We need a corded robot that cleans private pools by itself: floor, walls and waterline, in pools up to 12 x 6 m and 3 m deep. We make pool equipment and sell through dealers, about 40,000 of these a year. It's a mid-priced product, so cost matters, but it has to survive years of chlorine, salt, sand and sun. Dealers live on spares: whatever wears on the pool surface must be changed in minutes, without opening anything watertight. We mould and assemble in house, with a toolroom, machining, sheet metal and tube work. Suppliers do castings, extrusions, rubber, foam, springs, blow moulding, motors and electronics.

It runs from our existing box on land: 30 V DC, 150 W, 5 A at most, through our 18 m floating cable (6.5 mm thick, three 1 mm² cores). Electrics in the water are IP68. Keep it within 550 mm long, 470 wide and 320 high, and under 11 kg dry. It should cover the largest floor once within an hour, move at least 14 m³ of water an hour with a clean filter, stop grains of 0.15 mm, and hold 4 litres of dirt. The owner empties it without tools and without turning it over. It has to pass over drain covers that stand 10 mm proud.

People will haul it out with one hand, full of water: take 200 N on the grip. A full filter pulls 50 N on its own grip, and the cable must stand a 100 N pull, as in IEC 60335-1. A small child's finger (5.6 mm) mustn't get in through the water outlet.

The designer's answer:

**Grip on a wall is the hard part**

On the floor the robot only has to roll. On a wall nothing presses it on except what it does with the water, so it must be almost weightless when submerged, and the pump has to push as well as suck. The other heavy cases are out of the water: 200 N on the grip, 50 N on the filter, 100 N on the cable. Three metres of water put 0.03 MPa on anything that stays dry, so the dry volume should be small.

**Large wheels, and little gap between them**

Belts would grip along their whole length, but they must be kept tight in sand, and a torn one stops its side. I choose four wheels of 105 mm radius on a 270 mm wheelbase. That is 480 mm long and leaves 60 mm between the treads. Wheels of 80 mm radius in the same length would leave 160 mm, where a step's edge reaches the belly more easily. The tyres also stand 6 mm ahead of the brushes, so they meet a wall first. The chassis floor is 30 mm up and the suction lip 14 mm.

**One jet for suction and pressure**

A level pump fits behind the filter but presses nothing on. An upright one presses best, but its jet leaves through the lid that has to open for the filter. I tilt the axis 52° from upright, out through the tail.

The propeller is 82 mm across with a 26 mm pitch. At 2,800 rpm that sweeps about 22 m³/h without slip; I estimate 16 in practice. Through the 84 mm bore 16 m³/h runs at 0.8 m/s, so the thrust is 4.44 kg/s x 0.8 m/s = 3.6 N: 2.2 N onto the wall and 2.8 N forward.

Three foam floats bring the weight in water down to an estimated 5 N. Two lie low on the rear ramp, so that on a wall their lift doesn't peel the tail off. The third is in the lid and keeps the robot upright.

**Two motors drive wheels and brushes**

A motor for each wheel, one for the brushes and one for the pump would need six sealed shafts. One gear motor a side needs three with the pump, and still steers by speed difference. Its 17-tooth pinion turns a 33-tooth gear, and a 17-tooth pinion on that shaft drives an 85-tooth ring inside the rear wheel. An idler takes the drive to the front wheel.

- Speed: 200 rpm x 17/33 x 1/5 = 20.6 rpm, or 0.23 m/s.
- Torque: 0.6 N m x 33/17 x 5 x 0.75 = 4.4 N m a side; I rate it at 4.
- Brushes: a pinion in the front wheel's ring turns each brush five times as fast as the wheel, and sweeps dirt back to the inlet. An estimated drag of 0.3 N m costs 1.5 N m at the wheel and leaves 2.5 N m, or 24 N at the tread. The tyres slip long before that.

The teeth are module 2 with wide play, so that sand passes. At rated torque the wheel pinion carries at most 1.16 N m / 17 mm = 68 N on a 12 mm face. Gears are acetal and shafts stainless 316. The ring is moulded in one with the ASA wheel, which saves a piece; its wear in sand needs a life test.

**One dry box, everything else flooded**

Motors and board share one block of glass-filled PP. A 3 mm cord in a 2.3 mm groove is squeezed by 23 %, and twelve M4 screws close the flange. Each shaft leaves through a two-lip seal. The cover's floor spans 74 mm with 3.5 mm walls: 0.5 x 0.03 x (74/3.5)² = 7 MPa.

A plastic box keeps heat in. The pump motor takes 105 W and gives 0.26 N m at 2,800 rpm, 76 W, so 29 W must leave. Two extruded aluminium saddles with soft pads spread it over 148 cm² of wetted wall, at about 1 K/W. In a warm pool the motor's can reaches about 60 °C.

**The filter lifts out through the top**

A drawer underneath would mean turning the robot over. Here a button frees the lid, which swings 104° on rear hinges, and the canister lifts out by its handle. The latch spring is stainless 316, since 304 would not last as long in salt water. It holds about 237 x 139 x 161 mm less the inlet's chimney, or 5 litres. The 100 micron mesh has about 1,000 cm² exposed. A silicone flap over the inlet keeps dirt in, and EPDM lips seal the canister above and below. Flaps in the chassis floor let the water out when the robot is lifted.

**Shapes for the mould**

At 40,000 a year the tools pay, so skin, chassis, wheels and gears are injection moulded. The outer shells are ASA for the sun, with walls of about 3 mm and mostly 0.75° of draft. Edges where mould halves shut on each other lean about 4°. Slides form the side bosses. Tyres are TPU, brushes TPE, and the seals pressed EPDM. Cross shafts are turned and have milled flats; wheel axles are headed, then drilled and tapped. Motors, lip seals, plain bushes, screws, clips and connectors are bought.

**Living within 5 A**

At full load the pump takes 3.5 A and each drive 0.73 A, 4.96 A in all. Cleaning takes about 3.8 A. A comparator chops the pump when the sum reaches 4.9 A, so the wheels keep their share. The cable's 36 m of copper drops about 3.2 V at 5 A. Shunts report jams, a full filter and a pump running dry, so there is no water sensor.

The cable ends in a moulded elbow, clamped upright on the tail 8 mm ahead of the tyres' rear edge, so that neither floor nor wall meets it. Inside, one spare turn lets the body be held 120 mm up while the cable is plugged into the block. Drive and pump leads have different plug series, so those can't be swapped; the left and right drive plugs are alike and still can, so one side must get a header and plug with another number of poles before release.

**Putting it together, and changing what wears**

The motor block is closed and leak-tested first, then lowered into the chassis. The gear shafts go in from the sides, then the brushes up into their bay and their shafts in from the sides. Idlers, motor pinions, side covers, wheel pinions, filter, body and wheels follow. A wheel comes off with one screw, and its tyre is stretched on. Each brush is an open mat buttoned to its core by nine studs, so it is changed in place. The grille unscrews from outside to clear hair.

**Check against the brief**

- Size: met, 480 x 420 x 284 mm over the brush tips, within 550 x 470 x 320. Mass: met, 9.5 kg against 11.
- Supply: to be tested. The limiter is set at 4.9 A, only 2 % under the 5 A, so its tolerance has to be worked out and the setting lowered to suit.
- Floor in an hour: to be tested. A 205 mm strip at 0.23 m/s covers 72 m² in 26 minutes, before turns, overlap and the voltage lost in the cable.
- Walls and waterline: to be tested, with a thin margin. Climbing leaves 5 − 2.8 = 2.2 N for the tyres to hold, with 2.2 N of jet pressure, or 2.6 N with 1.9 N once the cable's voltage drop slows the pump, so suction under the lip must supply the rest; how much it gives is still to be worked out. At the waterline, whatever rises out of the water adds its weight.
- Flow of 14 m³/h: to be tested; estimate 16 at 2,800 rpm. While cleaning, the cable drops about 2.4 V and slows the pump by some 8 %, which leaves about 14.7. If that falls short, the propeller needs more pitch, within the pump's 3.5 A.
- Grains of 0.15 mm: partly missed. The 0.1 mm mesh stops them, but the vents and the latch's slot in the body's deck let a little water past unfiltered, and so does a 0.4 mm gap between the body's bulkhead and the chassis; that gap is the price of two large mouldings that must never jam. About 0.3 mm is open round each axle's boss in the flanks, too. Before release the three vents behind the bulkhead need flaps that the pump's suction shuts, the latch's slot a pocket that is closed toward the filter's opening too, the bulkhead and the side covers' ribs below it a soft lip that touches the chassis and closes the joint between them, and the axles' bosses a soft seal in the flanks. Still to be worked out are flaps so light that air trapped under the deck lifts them, a pocket round a latch leg that swings to within 3 mm of the filter's opening, a lip that survives the body being lowered over the chassis, and an axle seal that the suction doesn't pull off the flank. Draining then has to be tested with the robot hanging from its grip.
- Dirt: met, 5 litres against 4. Emptying: met as to turning over, since the canister lifts out upward; without tools is to be tested, as its cap is held by two catches pressed in by hand, whose force isn't worked out.
- Drain covers: to be tested. The lip clears them by 4 mm, but the brush blades must bend by more than 10 mm to pass.
- IP68 at 3 m: to be tested on every block.
- Grip, 200 N: to be tested. Six screws carry it from body to chassis.
- Filter, 50 N: the 4 mm handle sees 11 MPa with its ends held and 21 MPa without, under the 30 MPa or so at which PP yields, so it holds; the cap round the catches is to be tested.
- Cable, 100 N: to be tested; a pull straight astern at the clamp puts 50 N on each of its two screws, and one at the sleeve's end adds bending.
- Finger: met, the outlet's cells are 5.2 mm across and the finger 5.6 mm.
- Wearing parts: tyres and brushes change without opening the dry block; the minutes are to be tested.
- Years of chlorine, salt, sand and sun: to be tested.
- Cost: not costed.

Known weak spots: the brush tips reach only 0.5 mm below the tyres once these are stretched on, which is all their allowance for wear. The blades must be made longer before release, as far as their drag and the drain covers allow. The model still lacks the vent flaps, the latch pocket closed toward the filter's opening, the soft lip at the bulkhead and side covers, the axle seals, and the differing header and plug for one drive motor.

design.py (build123d, millimetres) builds the pieces and their assembly, and ends with product, the parts list, where each made piece names the folder of its shop programs. Its other words: bodies: what moves as one, the first standing still; joins: how the copies of a body hold; joints: a tree, each at 0 in the pose drawn; after: joints that move first; holds_by: the pair that keeps a setting, or hand, or load; stops: copies that meet at the end of a range; couples: gears, screws, belts and cables; rolls: how it runs on the floor; springs: their two ends; cables: drawn only; order: each copy with the way it comes from, and how far; show: about six seconds of the product at work; comes_out: pulls right out; along: threaded on before the wire is fixed; limbs: a latch, tab or flap that bends as part of its piece; yearly: how many are made in a year; spec: the ratings, loads, sizes and flows of such a product; drives: what moves each axis. Part 1 of 4:

FILE: design.py
"""Corded pool cleaning robot with four driven wheels.

x runs across the robot and it drives toward -y, so its right side is -x.
"""
import math
from bisect import bisect
from functools import cache
from itertools import accumulate

from build123d import *


# ---------------------------------------------------------------- axes
WHEEL_R, WHEELBASE = 105, 270
TYRE_X, TYRE_W = 172, 38  # inner face and width of the tyres
MODULE, PRESSURE_ANGLE, BACKLASH = 2, 20, 0.4  # wide play lets sand through
RING_TEETH, PINION_TEETH, GEAR_TEETH, IDLER_TEETH = 85, 17, 33, 39
RING_PLAY, RING_DRAFT = 0.6, 0.65  # backlash in the wheels, and the draft that ring and pinions share
BRUSH_ANGLE = 229  # bearing of the brush from the front axle, from +y toward +z
SHAFT_Z = 82  # height of the transmission shafts
MOTOR_ANGLE = 46  # bearing of the drive motor from the rear transmission shaft
PUMP_TILT, BLOCK_AT = 52, (0, 80, 87)  # pump axis from upright toward the rear, middle of the block's flange
FRONT_SPOKE, REAR_SPOKE, BRUSH_SEAM = 65, 50, 160


def polar(r, angle, at=(0, 0)):
    return (at[0] + r * math.cos(math.radians(angle)), at[1] + r * math.sin(math.radians(angle)))


def bearing(a, b):
    return math.degrees(math.atan2(b[1] - a[1], b[0] - a[0]))


def tan(angle):
    return math.tan(math.radians(angle))


RING_CENTRES = MODULE * (RING_TEETH - PINION_TEETH) / 2
FRONT_AXLE, REAR_AXLE = (-WHEELBASE / 2, WHEEL_R), (WHEELBASE / 2, WHEEL_R)  # y, z
BRUSH_AXIS = polar(RING_CENTRES, BRUSH_ANGLE, FRONT_AXLE)
SHAFT_Y = WHEELBASE / 2 - math.sqrt(RING_CENTRES**2 - (WHEEL_R - SHAFT_Z) ** 2)
FRONT_SHAFT, REAR_SHAFT = (-SHAFT_Y, SHAFT_Z), (SHAFT_Y, SHAFT_Z)
IDLER_AXIS = (0, SHAFT_Z + math.sqrt((MODULE * (GEAR_TEETH + IDLER_TEETH) / 2) ** 2 - SHAFT_Y**2))
MOTOR_AXIS = polar(MODULE * (GEAR_TEETH + PINION_TEETH) / 2, MOTOR_ANGLE, REAR_SHAFT)
BLOCK = Location(BLOCK_AT, (-PUMP_TILT, 0, 0))  # the motor block's frame: its z is the pump axis
_, MOTOR_V, MOTOR_W = (BLOCK.inverse() * Pos(0, *MOTOR_AXIS)).position

# ---------------------------------------------------------------- general
WALL, DRAFT, LEAD = 3, 0.75, 0.5  # LEAD: the chamfer that leads into a bore
COVE, SKIN_COVE, RIB_COVE = WALL / 2, 1.3, WALL / 4  # radii of the inside corners between walls, behind the skin, and at the roots of ribs
SHUT_OFF = 4  # lean of a window's edge along which the mould's halves shut on each other
SIDES = (-1, 1)
SCREW_PILOT, SCREW_CLEAR, SCREW_BOSS = 3.3, 4.5, 8.4  # for 4.2 mm thread-forming screws
SMALL_PILOT, SMALL_CLEAR, SMALL_BOSS = 2.3, 3.2, 6  # for 2.9 mm thread-forming screws

# ---------------------------------------------------------------- skin
SPLIT_Z, SIDE_X = 92, 170  # seam between body and side covers, and the half width there
TAIL_Y, TAIL_LEAN = 236, 14  # the flat rear face at that seam
TAIL_R, TAIL_BULGE = 243, 11.5  # round that takes off the rear corners
LID_GAP = 1.5
# The lid's seam, y and z, from the rear to the step and from the step to the nose.
SEAM_REAR = [(260, 255), (178, 248), (119, 241), (65, 235), (0, 225), (-58, 213)]
SEAM_FRONT = [(-84, 197), (-120, 193), (-160, 188), (-210, 183), (-250, 180)]
# Control nets of the smooth faces. A row of the lid is y, z in the middle, then x and z outward.
DOME = [
    (215, 266, (40, 264), (76, 260), (106, 253), (122, 243), (128, 220), (131, 150)),
    (170, 276, (40, 275), (76, 271), (108, 264), (124, 253), (131, 225), (136, 150)),
    (115, 276, (40, 275), (76, 272), (109, 266), (131, 254), (141, 225), (146, 150)),
    (50, 270, (40, 269), (76, 267), (113, 265), (137, 250), (149, 218), (153, 150)),
    (-20, 260, (40, 259), (76, 257), (114, 259), (139, 242), (152, 208), (156, 150)),
    (-80, 249, (40, 248), (76, 246), (114, 253), (140, 233), (153, 198), (158, 150)),
    (-125, 236, (40, 236), (76, 232), (115, 246), (139, 226), (153, 192), (158, 150)),
    (-160, 209, (40, 208), (78, 202), (115, 232), (137, 215), (152, 186), (156, 148)),
    (-190, 176, (40, 176), (80, 176), (112, 221), (133, 203), (145, 178), (150, 142)),
    (-208, 151, (40, 151), (80, 153), (108, 206), (124, 192), (133, 168), (141, 132)),
    (-217, 122, (40, 122), (78, 124), (103, 150), (115, 147), (122, 136), (129, 118)),
]
SPINE = [
    (190, 258, (30, 257), (58, 253), (70, 246), (76, 225)),
    (155, 281, (30, 280), (60, 276), (74, 268), (79, 240)),
    (110, 283, (30, 282), (60, 279), (71, 271), (79, 244)),
    (50, 284, (30, 283), (56, 280), (65, 268), (73, 240)),
    (-20, 281, (27, 280), (49, 276), (56, 261), (65, 230)),
    (-80, 271, (24, 270), (43, 267), (49, 250), (58, 216)),
    (-120, 258, (20, 258), (38, 255), (45, 235), (51, 202)),
    (-143, 249, (17, 249), (33, 246), (38, 224), (44, 190)),
    (-153, 230, (13, 230), (25, 228), (31, 208), (36, 182)),
    (-162, 215, (9, 214), (17, 211), (22, 197), (27, 174)),
    (-165, 186, (6, 186), (12, 184), (15, 177), (19, 165)),
]
PANEL_DEPTH = 1.3  # the sunk panel between the lid's shoulders
PANEL = [(60, 152), (96, 122), (108, 30), (108, -120), (101, -165), (99, -230)]
# Rings of the body from its foot upward, each from the nose to the tail: x, y, z.
HULL = [
    [(0, -233, 80), (70, -232, 80), (118, -226, 80), (151, -219, 80), (161, -190, 80), (162, -140, 80), (163, -60, 80), (163, 30, 80), (161, 120, 80), (159, 190, 80), (157, 260, 80)],
    [(0, -232, 135), (70, -231, 135), (118, -225, 135), (149, -218, 135), (159, -189, 135), (160, -140, 135), (160, -60, 135), (159, 30, 135), (155, 120, 135), (151, 190, 135), (147, 260, 135)],
    [(0, -230, 158), (70, -229, 158), (117, -224, 158), (148, -216, 158), (158, -188, 158), (158, -140, 160), (157, -60, 168), (154, 30, 176), (149, 120, 180), (143, 190, 182), (137, 260, 184)],
    [(0, -226, 166), (70, -225, 166), (116, -221, 166), (146, -212, 166), (156, -186, 167), (156, -140, 172), (154, -60, 190), (150, 30, 204), (143, 120, 214), (135, 190, 218), (127, 260, 222)],
    [(0, -209, 183), (70, -208, 183), (112, -212, 183), (135, -202, 184), (148, -178, 186), (152, -135, 190), (150, -60, 211), (144, 30, 230), (134, 120, 241), (121, 190, 249), (108, 260, 255)],
    [(0, -194, 199), (68, -193, 199), (108, -201, 198), (126, -192, 200), (139, -170, 203), (147, -130, 210), (146, -60, 222), (139, 30, 237), (128, 120, 252), (112, 190, 264), (97, 260, 276)],
]
HULL_TOP = Plane((0, 0, 232), x_dir=(1, 0, 0), z_dir=(0, -0.17, 1))
# Rear wheel arch: x, then y and z from its front foot over the wheel to its rear foot.
ARCH = [
    (60, (-90, 72), (-55, 128), (0, 146), (36, 164), (68, 201), (122, 238), (186, 229), (229, 189), (247, 135), (251, 72)),
    (105, (-90, 72), (-55, 128), (0, 146), (36, 164), (68, 200), (122, 237), (185, 228), (228, 188), (246, 135), (250, 72)),
    (140, (-90, 72), (-55, 128), (0, 146), (36, 164), (68, 198), (122, 235), (183, 226), (226, 186), (244, 135), (248, 72)),
    (158, (-88, 72), (-54, 127), (0, 145), (36, 162), (69, 194), (122, 229), (181, 221), (222, 183), (241, 134), (245, 72)),
    (170, (-85, 72), (-52, 125), (0, 143), (36, 159), (71, 187), (123, 218), (178, 211), (216, 178), (236, 132), (240, 72)),
    (174, (-79, 72), (-48, 119), (2, 136), (39, 152), (74, 178), (124, 205), (172, 198), (206, 170), (225, 128), (229, 72)),
]
ARCH_BLEND, ARCH_ROOT, SPINE_BLEND = 10, (151, 61, 187), 6  # radius and a point of the blend where an arch meets the flank; radius round the spine
GUARD_R, GUARD_LIP, GUARD_CHEEK, GUARD_COVE = 93, 5, 81, 1.2  # round guard inside each front wheel, and the radius at its root
SCOOP = [(187, -24, 10, 2, 159), (199, -22, 28, 7, 156), (219, -10, 52, 11, 151), (248, 10, 78, 14, 143)]  # z, y, half length, half depth, x
MOUTH = [(145.5, 80), (142, 139, 30), (76, 147, 200)]  # x, z of the brush opening; its sides lean for the mould
MOUTH_BEAD = (3, 0.8)  # width and height of the bead round it
WELL = [(157, 79, -166, -199), (200, 96, -160, -205)]  # finger well: z, half width, rear and front y
NOTCH = [(160, -180, (66, -174), (76, -204)), (186, -177, (78, -167), (94, -209)), (240, -172, (88, -156), (126, -209))]  # z, middle y, rear and front corner
SMILE_Y, SMILE_Z, SMILE_SIZE = -165, 202, (86, 15)  # crescent ledge over the finger well
LEDGE_COVE = 68  # half length of the cove under it
TRIM_X = 115
TRIM = [(26, 261, 3, 3), (17, 259, 7, 9), (-10, 255, 10, 13), (-45, 249, 14, 18), (-78, 243, 18, 19), (-102, 240, 12, 12), (-120, 237, 3, 3)]  # y, z, half width, height
TRIM_WALL, TRIM_SCREWS = 2.2, [(-22, 251), (-82, 244)]  # y and seat height of its bosses
TRIM_SEATS = [(side * TRIM_X, y, seat) for side in SIDES for y, seat in TRIM_SCREWS]
TRIM_LAND = [(113.7, -121), (119.7, -110), (124.9, -98), (128.5, -86), (129.8, -74), (128.9, -58), (126.6, -38), (124.2, -14), (122.5, 10), (121, 30)]  # plan of the land that takes the feather edge off its outer rim
PLAQUE = [(121, -22), (134, -26), (138, -82), (124, -72)]  # sunk field on the trim's flank
STRIP = [(78, 148.5, 5), (87, 162, 25), (88, 195)]  # x, z of the handle strip's end
STRIP_SINK, STRIP_PROUD = 1.4, 0.4
STRIP_SCREWS = [(side * x, y, 164) for side in SIDES for x, y in ((17, -215), (50, -213))]  # x, y, seat
BADGE_AT, BADGE_SIZE, BADGE_TILT = (0, 132, 279.4), (21, 15), -5
BADGE_POCKET = (5, 0.8)  # in its seat, for the vestige of its gate
WELL_WALL = 2.5  # under the screws of the strip and the trims
APRON_Z, APRON_Y = 168, -196  # how far the lid's recess hangs down and forward
LID_VENTS, LID_VENT = [(x, 156) for x in (-12, 0, 12)], (3, 9)  # slots that let the air out behind the badge
DECK_VENTS, DECK_VENT = [(0, 188), *[(side * x, y) for side in SIDES for x, y in ((76, 185), (112, -174))]], 5  # at the high points under the lid

# ---------------------------------------------------------------- lid hinge and latch
HINGE = (203.7, 251)
HINGE_X, HINGE_EARS, HINGE_EAR, HINGE_LUG, HINGE_GAP, HINGE_PIN = 35, 4, 5, 4.4, 0.4, 5
HINGE_PITCH = HINGE_EAR + HINGE_LUG + 2 * HINGE_GAP
HINGE_L, HINGE_STOP, HINGE_ROOF = HINGE_EARS * HINGE_PITCH + HINGE_LUG, 17, HINGE[1] + 8  # length of a hinge, reach of its stop, top of the lid's notch
HINGE_FLOOR = HINGE[1] - 7  # the deck is sunk to here, so that the lid's ears and ribs can be deep
EARS, LUGS = ([side * (HINGE_X + (k - (count - 1) / 2) * HINGE_PITCH) for side in SIDES for k in range(count)] for count in (HINGE_EARS, HINGE_EARS + 1))
GUSSETS = (237, 232, 223, 205, 205)  # how far down the tail each lug's gusset reaches, from the middle outward, clear of the duct
PIN_GRIP = 0.04  # the pins are knurled as well
LID_OPEN = 90 + TAIL_LEAN
LID_PADS = [(side * 143, -150) for side in SIDES]
BUTTON = Plane((0, -142.5, 245), x_dir=(1, 0, 0), z_dir=(0, *polar(1, 146)))  # its z points out of the face
BUTTON_SIZE, BUTTON_RIBS = (28, 32), [(-9.5, 15), (-15.5, 12), (-21.5, 8)]  # half width and length; place and half length of each rib
BUTTON_GAP, WINDOW_Y, LATCH = 0.8, -144, (-136, 238)
LATCH_PIN, LATCH_PIN_L, LATCH_TURN, CATCH = 3, 14.5, 6, (-132, 188)
LEG_Y, LEG_W, SPRING_Z = (-131, -125), 4.6, 216
HOOK, HOOK_TIP, SPRING_PEG = 3.2, 174, 2.6  # the hook's grip and the foot of its ramp; the pegs leave room to put the spring between them
HOOK_POINT, HOOK_TAPER = 1, 8  # width of the leg's tip, and length of the taper that leads it sideways into the body's slot
STOP_Z = (208.5, 212)  # lugs on the leg, which end the button's travel
STOP_Y = [LEG_Y[1] + (LATCH[1] - STOP_Z[0]) * tan(LATCH_TURN) + t for t in (0, 2.4)]  # and the ribs that they meet
SPRING_D, SPRING_WIRE, SPRING_COILS, SPRING_FREE, SPRING_L = 7, 0.6, 6, 22, 16
BRACKET_X, BRACKET_Z, BRACKET_SCREWS = 7.4, 239, [(side * 15, -127) for side in SIDES]

# ---------------------------------------------------------------- wheels
RIM_R, TYRE_LIP = 91, 3
RIM_SEAT, RIM_FLANGE, RIM_RIBS, RIM_RIB = 97.3, (2.6, 5), 30, 2.8  # under the tyre
TYRE_BORE, TYRE_KEY = 96.8, (2.2, 5)  # stretched 0.2 onto the ribs; each key ends in a barb behind the rim's flange
RIM_VENT = (2.7, 12)  # slots that flood the pockets between the ribs
TREAD_R, TREAD_CELLS, SCALLOP, RIB_PAIR, DIMPLE = 101.5, 18, (12, 9), 10, (3, 0.6)
SPOKES, SPOKE_HALF, POCKET_R, POCKET_Z = 3, (21, 27), (80.3, 78.5), 24
HUB_Z, HUB_D, CAP_R, WHEEL_WALL, WHEEL_BUSH = (1, 30), 20, 13, 2.6, 7
AXLE_D, AXLE_HEAD, AXLE_X, AXLE_SCREW = 11.85, (18, 3), 143.7, 5
AXLE_L = TYRE_X + HUB_Z[1] + 1.2 - AXLE_X

# ---------------------------------------------------------------- gear train
SHAFT_D, JOURNAL_D, TIP_D, FLAT, FIT = 8, 7.9, 5.9, 3.1, 0.1  # two flats, each this far from the axis
GEAR_X, GEAR_W, GEAR_HUB = 151, 8, (150.6, 161.2)
PINION_W, WHEEL_PINION_X, DRIVE_PINION_X = 12, 174, 149
CLIP_D, CLIP_W, GROOVE_W, SHAFT_END = 6, 0.7, 0.75, 189  # DIN 6799 size 6
GROOVES = (GEAR_HUB[1] + 0.05, WHEEL_PINION_X + PINION_W + 0.05)
TRANSMISSION_X, BRUSH_SHAFT_X = (144, GEAR_HUB[0]), (0.6, 5.2)  # inner end and shoulder of each shaft
INNER_BUSH_X, OUTER_BUSH_X = 149.5, 163.5
STUB_D, SLEEVE_D, SLEEVE_L = 8, 10, 12.5  # the idler runs on a stainless sleeve over its stub

# ---------------------------------------------------------------- brushes
BRUSH_X, BRUSH_R, BRUSH_ROOT, BRUSH_BORE, BLADES = (9, 140), 54.4, 36.5, 33, 27  # on the fitted tyres the floor bends each blade back by 0.5 mm
BLADE, BLADE_SLANT, STUD_PITCH, STUD_PAIR = (1.6, 1), 4, 48, 18
SEAM_GAP, STUD_D, STUD_BARB, STUD_ROW = (1, 2), 3.2, (4.4, 2.4), 4.2  # each end of the mat is buttoned into the core by a row of barbed studs
CORE_FLANGE, CORE_L, CORE_HUB, CORE_SEAT, CORE_WALL, CORE_SPOKES = (38.5, 2.5), (BRUSH_X[1] - BRUSH_X[0]) / 2, 1.3, 8, 3, 4
STUDS = [(row * STUD_ROW, CORE_L + k * STUD_PITCH + shift) for k in (-1, 0, 1) for row, shift in ((1, 0), (-1, -STUD_PAIR / 2), (-1, STUD_PAIR / 2))]
SUPPORT_HALF, SUPPORT_R, SUPPORT_SCREWS = 4, 36, (-156, -140)

# ---------------------------------------------------------------- chassis
FLOOR_Z, CHASSIS_X, CHASSIS_TOP, ROOF_Z = 30, 147, 138, 115
CHEEK = [(-217, SPLIT_Z), (-214, 62, 80), (-202, FLOOR_Z, 8)]
RAMP = [(150, FLOOR_Z, 60), (TAIL_Y - 0.5, 78, 10), (TAIL_Y, SPLIT_Z)]
BAY = [(-230, 165), (-174, ROOF_Z, 20), (-121, ROOF_Z, 10), (-119, FLOOR_Z)]  # roof and rear wall of the brushes' bay
BAY_COVE = 1  # its corners leave the axles' heads their seat
SKIRT = [(-150, FLOOR_Z, 200), (-20, 42, 200), (150, 43, 60), (TAIL_Y - 2, 79, 10)]  # lower edge of the side covers
INLET_Y, INLET, LIP, THROAT_Z, THROAT_WALL, LIP_Z = -82, (102.5, 11), (122.5, 19), 50, 2.5, 14  # half sizes of throat and suction lip
DRAINS, DRAIN, DRAIN_STEMS = [(side * 75, -20) for side in SIDES], (30, 11), (-24, 0, 24)
DRAIN_ROOTS = [(x, y - DRAIN[1] - 8) for x, y in DRAINS]
COVER_SCREWS = [(-150, 74), (-116, 50), (114, 58), (178, 78)]
BODY_SCREWS = [(-176, 128), (-100, 128), (168, 128)]
BULKHEAD_Y, BULKHEAD_GAP = -165, 0.4  # the gap to the chassis is more than both mouldings scatter
CHASSIS_FRONT = [(-206, CHASSIS_TOP), (-210, SPLIT_Z)]  # front edge of the side walls
HATCH_GAP, HATCH_WALL, HATCH_Z = 0.7, 1.8, 183  # the collar that closes round the filter's cap
AXLE_BOSS, AXLE_SEAT, FLOOR_RIBS = 19.5, 9.75, (44, 128)
# The floats leave about 5 N of weight in water, between the axles. Two lie low, so that on a wall their lift doesn't peel the tail off.
FLOAT_X, FLOAT_HALF, FLOAT_Y, FLOAT_TOP, FLOAT_SEAT = 96, 45, (169, 225), 116, 76
FLOAT_SCREWS = [(u, 196) for u in (-26, 26)]
LID_FLOAT, LID_FLOAT_HALF = ((-86, 230.4), (106, 245.1)), 58  # y and z at the ends of its underside, which touches the filter's handle
LID_FLOAT_SEAT, LID_FLOAT_SCREWS = 263, [(0, -12), (0, 65)]

# ---------------------------------------------------------------- floating cable
# Its moulded sleeve stands upright on the tail, ahead of the tyres' rear edge, so that neither wall nor floor meets it.
CABLE_D, GRIP_D, GRIP_L, COLLAR_L, BEND_L = 6.5, 12, 12, 4, 35  # BEND_L: from the middle of the clamp to the sleeve's end
ELBOW_R, PORT_D, PORT_FOOT = 20, 19.5, 9  # the plug passes the port in the tail, and the sleeve's foot closes it
LOOP_R, LOOP_PITCH = 23, 14  # the spare turn between plug and port
CLAMP_T, CLAMP_SCREWS = 1, [(side * 13, 0) for side in SIDES]

# ---------------------------------------------------------------- filter
CAN_Y, CAN, CAN_Z, CAN_WALL, CAN_DRAFT = -40.5, (119, 70), (FLOOR_Z + WALL + 4, 191), 2, 1  # middle, half sizes at the bottom, heights
CAN_FLANGE, CAP_Z, CAP_TOP, CHIMNEY_Z, FLAP_STEMS = 184, 188, 203, 70, (-80, -40, 0, 40, 80)
CAN_RIM, CAN_CORNER = [half + (CAN_FLANGE - CAN_Z[0]) * tan(CAN_DRAFT) for half in CAN], 7  # half sizes at the flange
CAN_CATCH, CAN_CATCH_W = 2, 20  # grip and width of the two catches that carry the canister
CAP, CAP_CORNER = [half + 2.6 for half in CAN_RIM], CAN_CORNER + 2.6  # half sizes of the filter's cap
MESH_T, MESH_H, MESH_LONG, MESH_SHORT, MESH_FLOOR = 0.5, 145, 220, 122, (220, 86)
MESH_FLOOR_Y, FLAP_T, SHEET_R = -18, 1.5, 3
STEM_HOLE, BARB = 4, (5.2, 2.6)  # the flaps are buttoned in by barbed stems
# Sections of the two lip seals, outward from the wall that each is stretched on, and upward. The suction presses both lips on.
HATCH_SEAL = [(-0.1, 0), (2.1, 0), (3.9, 2.7), (3.9, 3.4), (3.2, 3.4), (1.8, 1.3), (1.2, 1.3), (1.2, 4.3), (-0.1, 4.3)]
THROAT_SEAL = [(-0.1, 0), (6, 0), (6, 1.6), (2.4, 4.6), (1.6, 4.6), (1.6, 4), (4.6, 1.3), (-0.1, 1.3)]

# ---------------------------------------------------------------- motor block, in its own frame
BOX, BOX_WALL, SHOULDER_W, TOWER, TOWER_W = (123, 43), 3.5, 77, (41, 40), 102
BOX_COVE = BOX_WALL / 2  # inside corners; the outside ones have one wall more
FLANGE, FLANGE_T, TRAY_W = (134.5, 54.5), 4.5, -24
GASKET_CORD, GROOVE = 3, (3.8, 2.3)
FLANGE_SCREWS = [(x, side * 49.5) for x in (-108, -54, 0, 54, 108) for side in SIDES] + [(side * 129.5, 0) for side in SIDES]
BLOCK_SCREWS = [(5, 68), (-26, 22)]  # v, w of the screws in the chassis walls: above the side covers and clear of the gears
NOSE_D, SEAL, SEAL_X = 29, (8, 22, 7), 124  # shaft seals 8 x 22 x 7
GEARBOX, GEARBOX_X, DRIVE_CAN, FOOT_V, FOOT_T = (40, 26), 118, (38, 52), 24.5, 3
FOOT_X, FOOT_W = GEARBOX_X - 14, MOTOR_W + GEARBOX[0] / 2 + FOOT_T
PUMP_CAN, PUMP_FACE, PUMP_EARS, PUMP_PILOT, PUMP_TIP, PUMP_FLAT = (63, 84), 88.5, 27, 26, 6, 2.4
PROPELLER_W, PROPELLER_L, PROPELLER_R, PROPELLER_BLADES, PROPELLER_PITCH = 122, 16, 41, 3, 26
DUCT_R, DUCT_W, WAIST_W, GUIDE_SCREWS, GUIDE_W = PROPELLER_R + 1, 116, 143, [(a * 56, b * 15) for a in SIDES for b in SIDES], 88
GUIDE_LEG, GUIDE_LEG_HALF, GUIDE_FOOT_T = (47.5, 50.3), (25, 21), 2.8  # inner and outer face of the flow guide's legs, and their half width at foot and top
SOCKET_AT, SOCKET_L, PLUG_W, PLUG_L = (-79, 21), 9, SHOULDER_W + 4.5, 34  # the floating cable plugs into the block's shoulder
DESICCANT, DESICCANT_X = (26, 50, 9), 97
# Two saddles lead the pump motor's 29 W through 150 cm2 of wetted wall: 1 K/W, or about 60 C in a warm pool.
SADDLE_W, SADDLE_HALF, SADDLE_FACE, SADDLE_WALL, SADDLE_WEB, SADDLE_WRAP, PAD_T = (8, 72), 58, 37.5, 2.2, 6, 48, 2
BOARD, BOARD_T, BOARD_W, BOARD_HOLES = (156, 60), 1.6, -13, [(a * 73, b * 25) for a in SIDES for b in SIDES]
# The drive motors have shrouded JST XH sockets, which take no plug of the supply or the pump (JST VH).
SOCKETS = {"supply": (-61, 3, "VH"), "right": (-45, 2, "XH"), "left": (45, 2, "XH"), "pump": (60, 2, "VH")}  # x, poles and series
SOCKET_V, SOCKET_PITCH, SOCKET_POST, SOCKET_HOLE, PLUG_H = 21, {"VH": 3.96, "XH": 2.5}, {"VH": 1.14, "XH": 0.64}, {"VH": 1.7, "XH": 1}, {"VH": 16.5, "XH": 9.8}
XH_BODY, XH_WALL, XH_FLOOR = (7.4, -3.4, 2.35, 7), 0.8, 2.1  # length, front, back and height of the two-pole shroud
GRILLE, GRILLE_SCREWS, CELL, CELL_WEB = (58, 55), [(a * 40, b * 44) for a in SIDES for b in SIDES], 5.2, 1.3  # a child's finger (5.6) enters no cell
GRILLE_BOSS, GRILLE_SEAT = 4.6, 6.8  # how far its bosses and its screws' heads stand behind the tail


# ---------------------------------------------------------------- basic shapes
def turned(*profile):
    """A solid of revolution about z through points r, z."""
    with BuildPart() as part:
        with BuildSketch(Plane.XZ):
            with BuildLine():
                Polyline(*profile, close=True)
            make_face()
        revolve(axis=Axis.Z)
    return part.part


def post(d, z0, z1, draft=DRAFT, at=(0, 0)):
    """A round post, d across at z0, that narrows toward z1 (or widens, if the draft is negative)."""
    return Pos(*at) * turned((0, z0), (d / 2, z0), (d / 2 - abs(z1 - z0) * tan(draft), z1), (0, z1))


def pilot(d, mouth, floor, at=(0, 0)):
    """The cored hole of a thread-forming screw, d across halfway down."""
    return post(d + abs(floor - mouth) * tan(0.6), mouth, floor, 0.6, at)


def bore(d, z0, z1, leads=(LEAD, 0)):
    """A plain hole from z0 to z1, with a lead-in at its first end and perhaps at the other; with a negative lead, a chamfered pin."""
    r, way = d / 2, math.copysign(1, z1 - z0)
    first, last = ([(r + lead, z), (r, z + abs(lead) * inward)] if lead else [(r, z)] for lead, z, inward in zip(leads, (z0, z1), (way, -way)))
    return turned((0, z0), *first, *last[::-1], (0, z1))


def pad(x0, x1, y0, y1, z0, z1, r=0.0, draft=DRAFT):
    """A block with corner radius r, of these sizes at z0, that narrows toward z1."""
    with BuildPart() as part:
        for z, less in ((z0, 0), (z1, abs(z1 - z0) * tan(draft))):
            with BuildSketch(Plane.XY.offset(z)):
                with Locations(((x0 + x1) / 2, (y0 + y1) / 2)):
                    if r:
                        RectangleRounded(abs(x1 - x0) - 2 * less, abs(y1 - y0) - 2 * less, max(r - less, 0.3))
                    else:
                        Rectangle(abs(x1 - x0) - 2 * less, abs(y1 - y0) - 2 * less)
        loft(ruled=True)
    return part.part


def outline(points):
    """A closed wire through points u, v; a third number rounds that corner."""
    with BuildSketch() as sketch:
        with BuildLine():
            Polyline(*[p[:2] for p in points], close=True)
        make_face()
        for u, v, *radius in points:
            if radius:
                fillet(sketch.vertices().sort_by_distance((u, v, 0))[0], radius[0])
    return sketch.face().outer_wire()


def grown(wire, by):
    return wire.offset_2d(by, kind=Kind.INTERSECTION) if by else wire


def prism(wire, a, b, plane=Plane.XY, draft=0.0):
    """The wire drawn from a to b along the plane's normal; it narrows toward b by the draft."""
    if draft:
        return Solid.make_loft([plane.offset(a) * wire, plane.offset(b) * grown(wire, -abs(b - a) * tan(draft))], ruled=True)
    return Solid.extrude(plane.offset(a) * Face(wire), plane.z_dir * (b - a))


def domed(block, radius, end=-1, axis=Axis.Z):
    """The block with the edges of its top (or, with end 0, its bottom) rounded."""
    return block.fillet(radius, block.edges().group_by(axis)[end])


def sharp_edges(part, way, where):
    """The edges whose middle passes the test where, and at which two faces meet at over 30 degrees: way 1 on a ridge, -1 in a hollow."""
    sides = {}
    for face in part.faces():
        for edge in face.edges():
            if where(middle := edge @ 0.5):
                sides.setdefault(edge, []).append((face.normal_at(middle), edge.tangent_at(0.5)))
    return [edge for edge, pair in sides.items() if len(pair) == 2 and way * pair[0][0].cross(pair[1][0]).dot(pair[0][1]) > 0.5]


def ridges(part, where=lambda at: True):
    return sharp_edges(part, 1, where)


def hollows(part, where=lambda at: True):
    return sharp_edges(part, -1, where)


def both(shape):
    """A shape and its mirror image on the other side of the robot."""
    return [shape, shape.mirror(Plane.YZ)]


def across(points):
    """A half outline, completed on the other side of u = 0."""
    return [*points, *[(-p[0], *p[1:]) for p in reversed(points) if p[0]]]


def on_axis(side, x, axis, angle=0):
    """A place on a cross axis y, z: its z points outward on that side, its x at that bearing."""
    return Location(Plane((side * x, *axis), x_dir=(0, *polar(1, angle)), z_dir=(side, 0, 0)))


def fair(points, u):
    """The point at u (0 at the first control point, 1 at the second, ...) on a cubic B-spline."""
    p = [points[0] * 2 - points[1], *points, points[-1] * 2 - points[-2]]
    k = min(max(int(u), 0), len(points) - 2)
    t = u - k
    return (p[k] * (1 - t) ** 3 + p[k + 1] * (3 * t**3 - 6 * t * t + 4) + p[k + 2] * (3 * (t + t * t - t**3) + 1) + p[k + 3] * t**3) / 6


def sculpted(net, inset=0.0, last=None, sections=24):
    """A smooth solid lofted over a control net, its face set in by inset; a straight line closes each section."""
    columns = list(zip(*[[Vector(p) for p in row] for row in net]))
    marks = [k / 20 for k in range(20 * len(net) - 19)]
    run = [0, *accumulate(sum((fair(c, b) - fair(c, a)).length for c in columns) for a, b in zip(marks, marks[1:]))]
    spots = [k / 2 for k in range(2 * len(columns) - 1)]
    rings = []
    for k in range(sections + 1):
        i = min(bisect(run, s := run[-1] * k / sections), len(run) - 1)
        u = marks[i - 1] + (s - run[i - 1]) / (run[i] - run[i - 1]) / 20
        row, ahead = ([fair(c, u + step) for c in columns] for step in (0, 0.01))
        rings.append([(p := fair(row, v), (fair(ahead, v) - p).cross(fair(row, v + 0.01) - p).normalized()) for v in spots])
    middle = rings[sections // 2]
    way = math.copysign(1, middle[len(spots) // 2][1].dot(middle[0][0] + middle[-1][0] - middle[len(spots) // 2][0] * 2))
    wires = []
    for k, ring in enumerate(rings):
        points = [p + normal * (way * inset) for p, normal in ring]
        if k in (0, sections):
            first = ring[0][0]
            end = last if last and k else Plane(first, z_dir=(ring[-1][0] - first).cross(ring[len(spots) // 2][0] - first))
            points = [p - end.z_dir * end.z_dir.dot(p - end.origin) for p in points]
        wires.append(Wire([Edge.make_spline(points, parameters=spots), Edge.make_line(points[-1], points[0])]))
    return Solid.make_loft(wires)


def lid_net(rows):
    return [[(x, y, z) for x, z in across([*reversed(points), (0, top)])] for y, top, *points in rows]


# ---------------------------------------------------------------- the skin's bodies; t sets each face in
@cache
def dome(t=0.0):
    return sculpted(lid_net(DOME), t)


@cache
def spine(t=0.0):
    return sculpted(lid_net(SPINE), t)


@cache
def hull(t=0.0):
    return sculpted([across(ring[::-1]) for ring in HULL], t, HULL_TOP)


def arch(t):
    return sculpted([[(x, y, z) for y, z in points] for x, *points in ARCH], t, sections=18)


def guard(t):
    """The round guard inside a front wheel, with its hollow blend into the cheek."""
    lip = SIDE_X - GUARD_LIP
    if t:
        profile = [(130, 0), (130, GUARD_CHEEK - 2 - t), (SIDE_X + 5, GUARD_CHEEK + 1 - t), (SIDE_X + 5, 0)]
    else:
        profile = [(130, 0), (130, GUARD_CHEEK - 2), (lip - 1, GUARD_CHEEK + 0.5, 4), (lip + 1, GUARD_R, 2), (SIDE_X + 5, GUARD_R), (SIDE_X + 5, 0)]
    face = Plane((0, *FRONT_AXLE), x_dir=(1, 0, 0), z_dir=(0, 0, -1)) * Face(outline(profile))
    return Solid.revolve(face, 170, Axis((0, *FRONT_AXLE), (-1, 0, 0))).fuse(Solid.extrude(face, Vector(0, -0.6, -40)), pad(130, SIDE_X + 5, FRONT_AXLE[0] - 20, FRONT_AXLE[0] + 92 - t, WHEEL_R - 40, 123 - t, draft=0)).clean()


TAIL = Plane((0, TAIL_Y, SPLIT_Z), x_dir=(-1, 0, 0), z_dir=(0, *polar(1, TAIL_LEAN)))  # its z points out of the rear face, its y up


OUTLET = Plane(Axis.Z.located(BLOCK).intersect(TAIL.offset(-WALL / 2)) + TAIL.z_dir * WALL / 2, x_dir=TAIL.x_dir, z_dir=TAIL.z_dir)  # where the pump axis leaves the tail
PORT = Axis.Z.located(BLOCK * Pos(*SOCKET_AT)).intersect(TAIL.offset(-WALL / 2))  # where the cable leaves it, in line with its plug
GRIP = PORT + Vector(0, *polar(ELBOW_R, 180 - PUMP_TILT, (ELBOW_R, COLLAR_L + GRIP_L / 2)))  # middle of the cable's clamp
ON_PORT, ON_GRIP = (Location(at, (-90, 0, 0)) for at in (PORT, GRIP))  # their z points straight astern


def tail_round(t):
    return Solid.make_cylinder(TAIL_R - t, 400, Plane(TAIL.from_local_coords((0, -100, TAIL_BULGE - TAIL_R)), x_dir=-TAIL.z_dir, z_dir=TAIL.y_dir))


def tail_corners(t):
    return TAIL * pad(-220, 220, -90, 290, -150, 90, draft=0) - tail_round(t)


def behind_tail(t):
    return TAIL * pad(-250, 250, -100, 300, -t, 100, draft=0)


def under_split(t):
    return pad(-250, 250, -300, 300, 40, SPLIT_Z - 2 * t, draft=0)


def beside(t):
    """What lies outside the flat flanks behind the wheels."""
    return both(prism(outline([(SIDE_X - t + 40 * tan(DRAFT), SPLIT_Z - 40), (SIDE_X - t - 200 * tan(DRAFT), SPLIT_Z + 200), (220, SPLIT_Z + 200), (220, SPLIT_Z - 40)]), -300, 300, Plane.XZ))


def seam_side(lift, to):
    """All between the lid's seam, raised by lift, and the height to."""
    rear, front = ([(y, z + lift) for y, z in part] for part in (SEAM_REAR, SEAM_FRONT))
    with BuildPart() as part:
        with BuildSketch(Plane.YZ):
            with BuildLine():
                a, b = Spline(*rear), Spline(*front)
                Spline(a @ 1, b @ 0, tangents=(a % 1, b % 0))
                Polyline(front[-1], (-330, front[-1][1]), (-330, to), (330, to), (330, rear[0][1]), rear[0])
            make_face()
        extrude(amount=260, both=True)
    return part.part


def scoop(t):
    """Finger scoop under the lid's edge."""
    return Solid.make_loft([Wire.make_ellipse(depth + t, length + 3 * t, Plane((x, y, z - (t if z == SCOOP[0][0] else 0)))) for z, y, length, depth, x in SCOOP])


def well(t):
    """Finger well behind the handle."""
    rings = []
    for z, half, rear, front in WELL:
        rings.append(Pos(0, 0, z - t * (z == WELL[0][0])) * outline(across([(half + t, rear + t, 8 + t), (half + 8 + t, front - t, 6 + t)])))
    return domed(Solid.make_loft(rings, ruled=True), COVE + t, 0)


def notch(t):
    """The lid's part of the finger well."""
    rings = []
    for z, middle, (x0, y0), (x1, y1) in NOTCH:
        with BuildSketch() as ring:
            with BuildLine():
                ThreePointArc((-x0 - t, y0 + t), (0, middle + t), (x0 + t, y0 + t))
                Polyline((x0 + t, y0 + t), (2 * x1 - x0 + t, 2 * y1 - y0), (x0 - 2 * x1 - t, 2 * y1 - y0), (-x0 - t, y0 + t))
            make_face()
            fillet(ring.vertices().sort_by(Axis.Y)[-2:], 5 + t)
        rings.append(Pos(0, 0, z - (z == NOTCH[0][0]) * (0 if t else 2)) * ring.face().outer_wire())
    return Solid.make_loft(rings)


def smile(t):
    """The crescent hollow above the finger well."""
    ledge = Plane((0, SMILE_Y + t, SMILE_Z), x_dir=(1, 0, 0), z_dir=(0, *polar(1, 170)))
    arc = Edge.make_ellipse(SMILE_SIZE[0] + t, SMILE_SIZE[1] + t, start_angle=181, end_angle=359)
    ring = Wire([arc, *Wire.make_polygon([arc @ 1, arc @ 1 + (arc % 1) * 22, arc @ 0 - (arc % 0) * 22, arc @ 0], close=False).edges()])
    hollow = Solid.extrude(ledge * Face(ring), (ledge.z_dir - ledge.y_dir * 0.4) * 22)
    return hollow if t else hollow.fillet(SKIN_COVE, hollow.edges().filter_by(GeomType.ELLIPSE).sort_by(Axis.Y)[-1:])


def finger_hollows(t):
    """The notch and the crescent; behind the skin, with a cove under the crescent's ledge as far as that is wide enough."""
    if not t:
        return [notch(t), smile(t)]
    hollow, span = notch(t) + smile(t), pad(-LEDGE_COVE, LEDGE_COVE, -260, -140, 150, 250, draft=0)
    middle = hollow & span
    return [middle.fillet(SKIN_COVE, hollows(middle, lambda at: at.Z < SMILE_Z - SMILE_SIZE[1])), hollow - span]


def pod(t=0.0, less=0.0):
    """The left teardrop trim as one solid, raised by t; with less, a smaller one inside it."""
    rows = [(y - less * (k == 0) * 2 + less * (k == len(TRIM) - 1) * 3, z, max(w - less, 1), h - less) for k, (y, z, w, h) in enumerate(TRIM)]
    shape = ((-1.12, 0, -24), (-1, 0, -4), (-0.6, 1, 0), (0.45, 0.9, 0), (1, 0, -4), (1.12, 0, -24))
    return sculpted([[(TRIM_X + u * w, y - (y - TRIM[3][0]) * (v * h + dz) / 1200, z + v * h + dz - less + t) for u, v, dz in shape] for y, z, w, h in rows], sections=14)


@cache
def body_skin(t=0.0):
    """The body as one solid."""
    with BuildPart() as part:
        add(hull(t))
        add([tail_corners(t), *both(scoop(t))], mode=Mode.SUBTRACT)
        add(both(arch(t)))
        add(both(guard(t)))
        for cutter in (under_split(t), behind_tail(t), beside(t), seam_side(-t, 330), well(t)):
            add(cutter, mode=Mode.SUBTRACT)
        if not t:
            fillet([part.edges().sort_by_distance(root)[0] for root in both(Vertex(ARCH_ROOT))], ARCH_BLEND)
            fillet(hollows(part.part, lambda at: abs(at.X) > MOUTH[1][0] and at.Y < FRONT_AXLE[0]), GUARD_COVE)
    return part.part


@cache
def lid_skin(t=0.0):
    """The lid as one solid, before it is cut at its seam."""
    with BuildPart() as part:
        add(dome(t + PANEL_DEPTH * 0.6 if t else 0.0))
        if not t:
            add(prism(outline(across(PANEL)), 140, 300) - dome(PANEL_DEPTH), mode=Mode.SUBTRACT)
        add(spine(t))
        add([tail_corners(t), behind_tail(t)], mode=Mode.SUBTRACT)
        for hollow in finger_hollows(t):
            add(hollow, mode=Mode.SUBTRACT)
        if not t:
            fillet(part.edges().sort_by(SortBy.LENGTH)[-1], SPINE_BLEND)
    return part.part


# ---------------------------------------------------------------- body, lid and their trims
def mouth(t=0.0):
    return prism(grown(outline(across(MOUTH)), t), 205, 260, Plane.XZ)


def axle_notches(t=0.0):
    """The flanks sit close on the axles' bosses, and take a knock off them."""
    r = AXLE_SEAT + t
    u, v = polar(r, SHUT_OFF)
    with BuildSketch() as notch:
        with BuildLine():
            ThreePointArc((-u, v), (0, r), (u, v))
            Polyline((u, v), (u + 25 * tan(SHUT_OFF), v - 25), (-u - 25 * tan(SHUT_OFF), v - 25), (-u, v))
        make_face()
    return [prism(Pos(*axle) * notch.face().outer_wire(), side * 161, side * 200, Plane.YZ) for axle in (FRONT_AXLE, REAR_AXLE) for side in SIDES]


def hatch(more, lower=0.0):
    """The opening for the filter, larger by more."""
    a, b = (half + HATCH_GAP + more for half in CAP)
    return pad(-a, a, CAN_Y - b, CAN_Y + b, HATCH_Z - lower, 250, CAP_CORNER + HATCH_GAP + more, -DRAFT)


def strip_field(t=0.0):
    return prism(grown(outline(across(STRIP)), t), 200, 250, Plane.XZ)


def hinge_plate(x, t, profile, z0, z1):
    """An upright plate at x, t thick at z0 and thinner toward z1, cut to a profile in y and z."""
    return prism(outline(profile), x - t, x + t, Plane.YZ) & pad(x - t / 2, x + t / 2, 90, 250, z0, z1, draft=0.6)


def hinge_trays(t=0.0):
    """The sunk deck between each hinge's outer lugs, with t round it and under it."""
    half = HINGE_EARS * HINGE_PITCH / 2 + t
    return both(pad(HINGE_X - half, HINGE_X + half, 120, 230, HINGE_FLOOR - t, 260, draft=-1))


def hinge_reach():
    """Distance of the hinge from the tail's face."""
    return TAIL.to_local_coords(Vector(0, *HINGE)).Z


def on_tail(at):
    """A place on the tail round the jet: its z points straight astern."""
    return Location(Plane(OUTLET.from_local_coords(at), x_dir=TAIL.x_dir, z_dir=(0, 1, 0)))


def outlet():
    """The jet's opening, cored straight from behind. With the grille off, the propeller comes out through it."""
    return Solid.extrude(OUTLET.offset(-WALL / 2) * Face(Wire.make_ellipse(DUCT_R + 1, DUCT_R + 5)), Vector(0, 4.4, 0)).translate((0, -2.2, 0))


def cable_cradle():
    """Two bosses and two ribs on the tail, in which the cable's sleeve is clamped."""
    with BuildPart() as cradle:
        add([ON_GRIP * post(SCREW_BOSS, 0, -20, -DRAFT, at) for at in CLAMP_SCREWS])
        add([ON_GRIP * pad(CLAMP_SCREWS[0][0], CLAMP_SCREWS[1][0], way * (GRIP_L / 2 - 0.2), way * (GRIP_L / 2 - 2), 0, -20, draft=-0.6) for way in SIDES])
        add(Pos(GRIP) * post(GRIP_D, -GRIP_L, GRIP_L, 0), mode=Mode.SUBTRACT)
        add(behind_tail(WALL / 2), mode=Mode.INTERSECT)
    return cradle.part


def screw_well(x, y, seat, t):
    """The well that takes a trim's boss, with t round it and under it."""
    return post(SMALL_BOSS + 0.6 + 1.6 * t, seat - t, seat + 30, -DRAFT, (x, y))


def bulkhead():
    """Keeps the pump from drawing water through the brush opening instead of the filter."""
    return pad(-175, 175, BULKHEAD_Y - 0.6, BULKHEAD_Y + 0.6, SPLIT_Z - 10, 200, draft=-0.55)


def bulkhead_notch():
    """For the chassis."""
    x, roof, top = CHASSIS_X + BULKHEAD_GAP, ROOF_Z + WALL + BULKHEAD_GAP, CHASSIS_TOP + 0.5
    return prism(outline(across([(x + 0.7, SPLIT_Z - 10), (x, top), (x - 3.9, top), (x - 4.2, roof, COVE)])), 150, 180, Plane.XZ)


def make_body():
    y, z = HINGE
    stop = z + hinge_reach()  # the open lid lies on the lugs' tips alone, as far from the pin as they reach
    tip = [(y + HINGE_STOP, z - 4), (y + HINGE_STOP, stop, 0.6), (y + HINGE_STOP - 4, stop), (y + HINGE_STOP - 7, stop - 0.8)]
    lug = [*tip, (y - 14, stop - 0.8, 10), (y - 66, z - 8.5), (y - 8, z - 8.5), (y - 6.8, z - 7.8)]
    gussets = [hinge_plate(x, 2.4, [(y - 66, z - 8.8), (y - 7, z - 8), (TAIL_Y - WALL / 2 - (foot - SPLIT_Z) * tan(TAIL_LEAN), foot)], z, z - 50) for x, foot in zip(LUGS, 2 * GUSSETS)]
    with BuildPart() as room:
        add(body_skin(WALL))
        fillet(ridges(room.part, lambda at: at.Z > SPLIT_Z), SKIN_COVE)
        add([bulkhead(), hatch(HATCH_WALL)], mode=Mode.SUBTRACT)
        fillet(ridges(room.part, lambda at: at.Z > SPLIT_Z), RIB_COVE)
        add([screw_well(*at, WELL_WALL) for at in STRIP_SCREWS], mode=Mode.SUBTRACT)
        add([*hinge_trays(WALL), *gussets], mode=Mode.SUBTRACT)
        add(pad(-12, 12, CATCH[0] - 9, CATCH[0] + 2, CATCH[1], 200, draft=-DRAFT), mode=Mode.SUBTRACT)  # the latch hooks under this pad
    with BuildPart() as body:
        add(body_skin())
        add(room.part, mode=Mode.SUBTRACT)
        add((mouth(MOUTH_BEAD[0]) & hull(-MOUTH_BEAD[1])) - hull(STRIP_SINK + 0.5) - under_split(0))
        add(strip_field(0.4) - hull(STRIP_SINK), mode=Mode.SUBTRACT)
        add([mouth(), bulkhead_notch(), *axle_notches(), outlet(), *hinge_trays()], mode=Mode.SUBTRACT)
        add(cable_cradle())
        add([ON_PORT * post(PORT_D, -PORT_FOOT / 2, PORT_FOOT / 2, -DRAFT), *[ON_GRIP * pilot(SCREW_PILOT, 0, -13, at) for at in CLAMP_SCREWS]], mode=Mode.SUBTRACT)
        add([hatch(0, 3), pad(-3, 3, CATCH[0], CATCH[0] + 18, HATCH_Z - 3, 205, draft=-0.6)], mode=Mode.SUBTRACT)  # for the filter and the latch
        add(pad(-44, 44, WELL[0][3] + 3, WELL[0][2] - 4, WELL[0][0] - 5, WELL[0][0] + 1, 8, 0), mode=Mode.SUBTRACT)  # fingers pass round the handle
        add([screw_well(*at, 0) for at in STRIP_SCREWS], mode=Mode.SUBTRACT)
        add([post(SMALL_CLEAR, seat - 3, seat + 1, 0, (u, v)) for u, v, seat in STRIP_SCREWS], mode=Mode.SUBTRACT)
        add([post(DECK_VENT, (seat := seam_height(at[1])) - WALL - 1, seat + 1, 0, at) for at in DECK_VENTS], mode=Mode.SUBTRACT)
        add([on_tail(at) * post(SMALL_BOSS, GRILLE_BOSS, -1.2, -1) for at in GRILLE_SCREWS])
        add([on_tail(at) * pilot(SMALL_PILOT, GRILLE_BOSS, -WALL - 0.5) for at in GRILLE_SCREWS], mode=Mode.SUBTRACT)
        add([hinge_plate(x, HINGE_LUG, lug, z - 9, z + 9) for x in LUGS])
        add([post(5, (seat := seam_height(at[1])) - 1.5, seat + LID_GAP - 0.25, at=at) for at in LID_PADS])
        add([on_axis(side, HINGE_X, HINGE) * post(HINGE_PIN - PIN_GRIP, -HINGE_L / 2 - 1, HINGE_L / 2 + 1, 0) for side in SIDES], mode=Mode.SUBTRACT)
        add([on_axis(side, SIDE_X, at) * post(SCREW_CLEAR, -5, 2, 0) for side in SIDES for at in BODY_SCREWS], mode=Mode.SUBTRACT)
    return body.part


def seam_height(y):
    return Edge.make_spline([Vector(0, *p) for p in (SEAM_FRONT if y < SEAM_FRONT[0][0] else SEAM_REAR)]).intersect(Plane.XZ.offset(-y)).vertices()[0].Z


def apron(t=0.0):
    """Keeps the lid's recess where it hangs below the seam."""
    return pad(-98 + t, 98 - t, APRON_Y + t, -150 - t, APRON_Z + t, 200, draft=-3)

def shield(t=0.0):
    """Outline of the button in its face, larger by t; most of that gap lies below, where the button swings."""
    half, length, top = BUTTON_SIZE[0] + t, BUTTON_SIZE[1] + 1.6 * t, 0.5 * t
    with BuildSketch() as face:
        with BuildLine():
            Polyline((-half - 2, top - 0.5), (0, top + 0.8), (half + 2, top - 0.5))
            Spline((half + 2, top - 0.5), (half - 5.5, -length / 2), (11 + t, 3.5 - length), (0, -length), (-11 - t, 3.5 - length), (5.5 - half, -length / 2), (-half - 2, top - 0.5))
        make_face()
        fillet(face.vertices().filter_by(lambda corner: abs(corner.X) > half), 3 + t)
        fillet(face.vertices().sort_by(Axis.Y)[-1], 40)
    return face.face().outer_wire()


def before_relief():
    """All in front of the leaning face at which the relief under the button's corners begins."""
    return Location((0, WINDOW_Y, LATCH[1]), (-SHUT_OFF, 0, 0)) * pad(-60, 60, -60, 0.2, -60, 60, draft=0)


def button_window():
    """Square to the button's face, and cleared from below under its two corners."""
    half = BUTTON_SIZE[0] + BUTTON_GAP + 0.6
    relief = pad(-half, half, WINDOW_Y - 2, WINDOW_Y + 8, 226, 246, draft=1) - before_relief() - BUTTON * pad(-40, 40, -3, 20, -20, 20, draft=0)
    return prism(shield(BUTTON_GAP), -7.5, 6, BUTTON) + relief


def badge_place():
    return Location(BADGE_AT, (BADGE_TILT, 0, 0))


def lid_pockets(t):
    """Seats of the badge and the trims, with t round them and under them."""
    badge = badge_place() * prism(Wire.make_ellipse(BADGE_SIZE[0] + 0.3 + t, BADGE_SIZE[1] + 0.3 + t), -t, 6)
    return [badge, *[screw_well(*at, t) for at in TRIM_SEATS]]


def hinge_notches(front, more=0.0):
    """Where the body's lugs pass through the lid's rear wall."""
    half = HINGE_L / 2 + HINGE_GAP + more
    return both(pad(HINGE_X - half, HINGE_X + half, front, 240, HINGE_ROOF, HINGE_ROOF - 30, draft=-SHUT_OFF))


def make_lid():
    (y, z), low = HINGE, HINGE_FLOOR + 0.8
    ear = [(y + 5, z + 10.5, 1.5), (y - 12.2, z + 13.5), (y - 11.2, z + 8.5), (y - 11.2, low), (y - 4, low), (y + 5, z - 5, 4)]
    rib = [(y - 10, low), (y - 36, low, 50), (y - 104, z + 30), (y - 10, z + 30)]
    ribs = [hinge_plate(x, 3.2, rib, z + 31, low - 1) for x in EARS]
    brace = [(y - 10, z + 7.5), (y - 32, z + 7.5, 30), (y - 84, z + 28), (y - 10, z + 28)]  # behind the rear wall, where it lies on a lug
    with BuildPart() as room:
        add(lid_skin(WALL - 0.2))
        fillet(ridges(room.part, lambda at: at.Z > SMILE_Z and at.Y > 0), SKIN_COVE)  # along the rear wall
        add(lid_pockets(WELL_WALL), mode=Mode.SUBTRACT)
        add([post(SCREW_BOSS, BRACKET_Z, 290, -DRAFT, at) - pilot(SCREW_PILOT, BRACKET_Z, 265, at) for at in BRACKET_SCREWS], mode=Mode.SUBTRACT)
        add([post(SCREW_BOSS, LID_FLOAT_SEAT, 290, -DRAFT, at) - pilot(SCREW_PILOT, LID_FLOAT_SEAT, 282, at) for at in LID_FLOAT_SCREWS], mode=Mode.SUBTRACT)
        add([*ribs, *[hinge_plate(x, 2.7, brace, z + 29, z) for x in LUGS]], mode=Mode.SUBTRACT)
    with BuildPart() as lid:
        add(lid_skin())
        add(seam_side(LID_GAP, 50) - apron() - ribs, mode=Mode.SUBTRACT)
        add(room.part, mode=Mode.SUBTRACT)
        add(button_window(), mode=Mode.SUBTRACT)
        add([*lid_pockets(0), badge_place() * post(BADGE_POCKET[0], -BADGE_POCKET[1], 1, -10)], mode=Mode.SUBTRACT)
        with BuildSketch(Plane.XY.offset(BADGE_AT[2])):
            with Locations(*LID_VENTS):
                SlotOverall(LID_VENT[1], LID_VENT[0], rotation=90)
        extrude(amount=-10, mode=Mode.SUBTRACT)
        add([post(SMALL_CLEAR, seat - 3, seat + 1, 0, (u, v)) for u, v, seat in TRIM_SEATS], mode=Mode.SUBTRACT)
        add([notch - [pad(x - 2, x + 2, 150, 250, 220, 270, draft=0) for x in EARS] for notch in hinge_notches(y - 14)], mode=Mode.SUBTRACT)
        add([hinge_plate(x, HINGE_EAR, ear, HINGE_ROOF, HINGE_ROOF + way * 16) for x in EARS for way in SIDES])
        add([on_axis(side, HINGE_X, HINGE) * post(HINGE_PIN + 0.25, -HINGE_L / 2, HINGE_L / 2, 0) for side in SIDES], mode=Mode.SUBTRACT)
    return lid.part


@cache
def make_left_trim():
    with BuildPart() as room:
        add(pod(less=TRIM_WALL))
        add([post(SMALL_BOSS - 0.2, seat - 1, 290, -DRAFT, (TRIM_X, y)) for y, seat in TRIM_SCREWS], mode=Mode.SUBTRACT)
    with BuildSketch(Plane.XY.offset(238)) as beside_land:
        with BuildLine():
            Spline(*TRIM_LAND)
            Polyline(TRIM_LAND[-1], (TRIM_X + 25, TRIM_LAND[-1][1]), (TRIM_X + 25, TRIM_LAND[0][1]), TRIM_LAND[0])
        make_face()
    with BuildPart() as trim:
        add(pod())
        add(prism(outline([(*p, 3) for p in PLAQUE]), 243, 270, draft=-1) - pod(-0.6), mode=Mode.SUBTRACT)
        add(room.part, mode=Mode.SUBTRACT)
        add(dome(-0.15) - [post(SMALL_BOSS + 1, seat, 290, 0, (TRIM_X, y)) for y, seat in TRIM_SCREWS], mode=Mode.SUBTRACT)
        add([pilot(SMALL_PILOT, seat, seat + 10, (TRIM_X, y)) for y, seat in TRIM_SCREWS], mode=Mode.SUBTRACT)
        extrude(beside_land.sketch, amount=30, dir=(-tan(DRAFT), 0, 1), mode=Mode.SUBTRACT)
    return trim.part


def make_right_trim():
    with BuildPart() as trim:
        add(make_left_trim())
        mirror(about=Plane.YZ, mode=Mode.REPLACE)
    return trim.part


def make_handle_strip():
    with BuildPart() as strip:
        add(strip_field() & hull(-STRIP_PROUD))
        add(hull(STRIP_SINK - 0.1) - [post(SMALL_BOSS, seat, 200, -0.5, (x, y)) for x, y, seat in STRIP_SCREWS], mode=Mode.SUBTRACT)
        add(seam_side(0, 330), mode=Mode.SUBTRACT)
        add([pilot(SMALL_PILOT, seat, seat + 8, (x, y)) for x, y, seat in STRIP_SCREWS], mode=Mode.SUBTRACT)
    return strip.part


def make_badge():
    with BuildPart() as badge:
        with BuildSketch():
            Ellipse(*BADGE_SIZE)
        extrude(amount=3)
        with Locations((0, 0, 2.6 - 150)):
            Sphere(150, rotation=(90, 0, 0), mode=Mode.INTERSECT)
    return badge.part


def make_button():
    (front, back), (y, z) = LEG_Y, LATCH
    leg = [(-143.5, 241), (y + 3, z + 3, 3), (back, SPRING_Z + 8), (back, SPRING_Z + 1.6), (back + SPRING_PEG, SPRING_Z + 1.2), (back + SPRING_PEG, SPRING_Z - 1.2), (back, SPRING_Z - 1.6), (back, HOOK_TIP), (back - 1.6, HOOK_TIP),
           (CATCH[0] - HOOK, CATCH[1] - 1.7), (CATCH[0] - HOOK, CATCH[1] - 0.4), (front, CATCH[1] - 0.4), (front, 220, 6), (-150, 226), (-152, 229)]
    with BuildPart() as button:
        with BuildSketch(BUTTON.offset(-3.4)):
            add(Face(shield()))
        extrude(amount=6)
        with Locations(BUTTON.offset(1.1 - 260)):
            Sphere(260, rotation=(0, 90, 0), mode=Mode.INTERSECT)  # the domed face
        fillet(button.faces().filter_by(GeomType.SPHERE)[0].edges(), 1)
        add(BUTTON * prism(outline([(-40, -2.5), (0, -3.2), (40, -2.5), (40, -12), (-40, -12)]), -15, 55, Plane.XZ), mode=Mode.SUBTRACT)
        for place, half in BUTTON_RIBS:
            with BuildSketch(BUTTON.offset(0.2 - place**2 / 520)) as rib:
                with BuildLine():
                    ThreePointArc((-half - 4, place), (0, place + 1.9), (half + 4, place))
                    Line((half + 4, place), (-half - 4, place))
                make_face()
            revolve(axis=Axis(BUTTON.from_local_coords((0, place, 0.2 - place**2 / 520)), (1, 0, 0)))
        with BuildSketch(Plane.YZ):
            add(Face(outline(leg)))
        extrude(amount=LEG_W / 2, both=True)
        lead_in = outline([(HOOK_POINT / 2, HOOK_TIP), (LEG_W / 2, HOOK_TIP), (LEG_W / 2, HOOK_TIP + HOOK_TAPER)])
        add(both(prism(lead_in, -back, HOOK - CATCH[0], Plane.XZ)), mode=Mode.SUBTRACT)
        add(prism(outline([(back - 3, STOP_Z[0]), (back, STOP_Z[0]), (back, STOP_Z[1]), (back - 3, STOP_Z[1])]), -4.2, 4.2, Plane.YZ))
        add([on_axis(side, 0, LATCH) * post(7, 0, 4.3) for side in SIDES])
        add([on_axis(side, 0, LATCH) * post(LATCH_PIN + 0.2, 0, 5, -DRAFT) for side in SIDES], mode=Mode.SUBTRACT)
    return button.part


def make_latch_bracket():
    (front, back), low = LEG_Y, SPRING_Z - 8
    rear = back + SPRING_L
    with BuildPart() as bracket:
        add([pad(-BRACKET_X, BRACKET_X, LATCH[0] - 4.2, rear + 2.8, BRACKET_Z - 2.5, z, draft=0.6) for z in (low, BRACKET_Z)])
        add(pad(-BRACKET_X, BRACKET_X, LATCH[0] - 4.2, LATCH[0] + 6, BRACKET_Z - 2.5, LATCH[1] + 4, draft=0.6))
        with BuildSketch(Plane.XY.offset(BRACKET_Z - 2.5)):
            with Locations((0, BRACKET_SCREWS[0][1] + 2.4)):
                RectangleRounded(2 * BRACKET_SCREWS[1][0] + 11, 15, 4)
            with Locations(*BRACKET_SCREWS):
                Circle(SCREW_CLEAR / 2, mode=Mode.SUBTRACT)
        extrude(amount=2.5)
        add(pad(-4.5, 4.5, LATCH[0] - 8, rear, SPRING_Z, 250, draft=-0.6), mode=Mode.SUBTRACT)
        add(pad(-4.5, 4.5, front, rear, SPRING_Z, low - 1, draft=-0.6), mode=Mode.SUBTRACT)
        add(pad(-4.5, 4.5, LATCH[0] - 8, front - 3, SPRING_Z, low - 1, draft=-0.6), mode=Mode.SUBTRACT)  # leaves the bar that the leg rests against
        add(Plane((0, rear + 1, SPRING_Z), z_dir=(0, -1, 0)) * post(4.4, 0, 1 + SPRING_PEG, 6))  # seat of the spring
        add(both(pad(LEG_W / 2 + 0.5, 5.5, *STOP_Y, low, STOP_Z[1], draft=0)))  # the button's stops
        add(on_axis(1, 0, LATCH) * post(LATCH_PIN - PIN_GRIP, -9, 9, 0), mode=Mode.SUBTRACT)
    return bracket.part
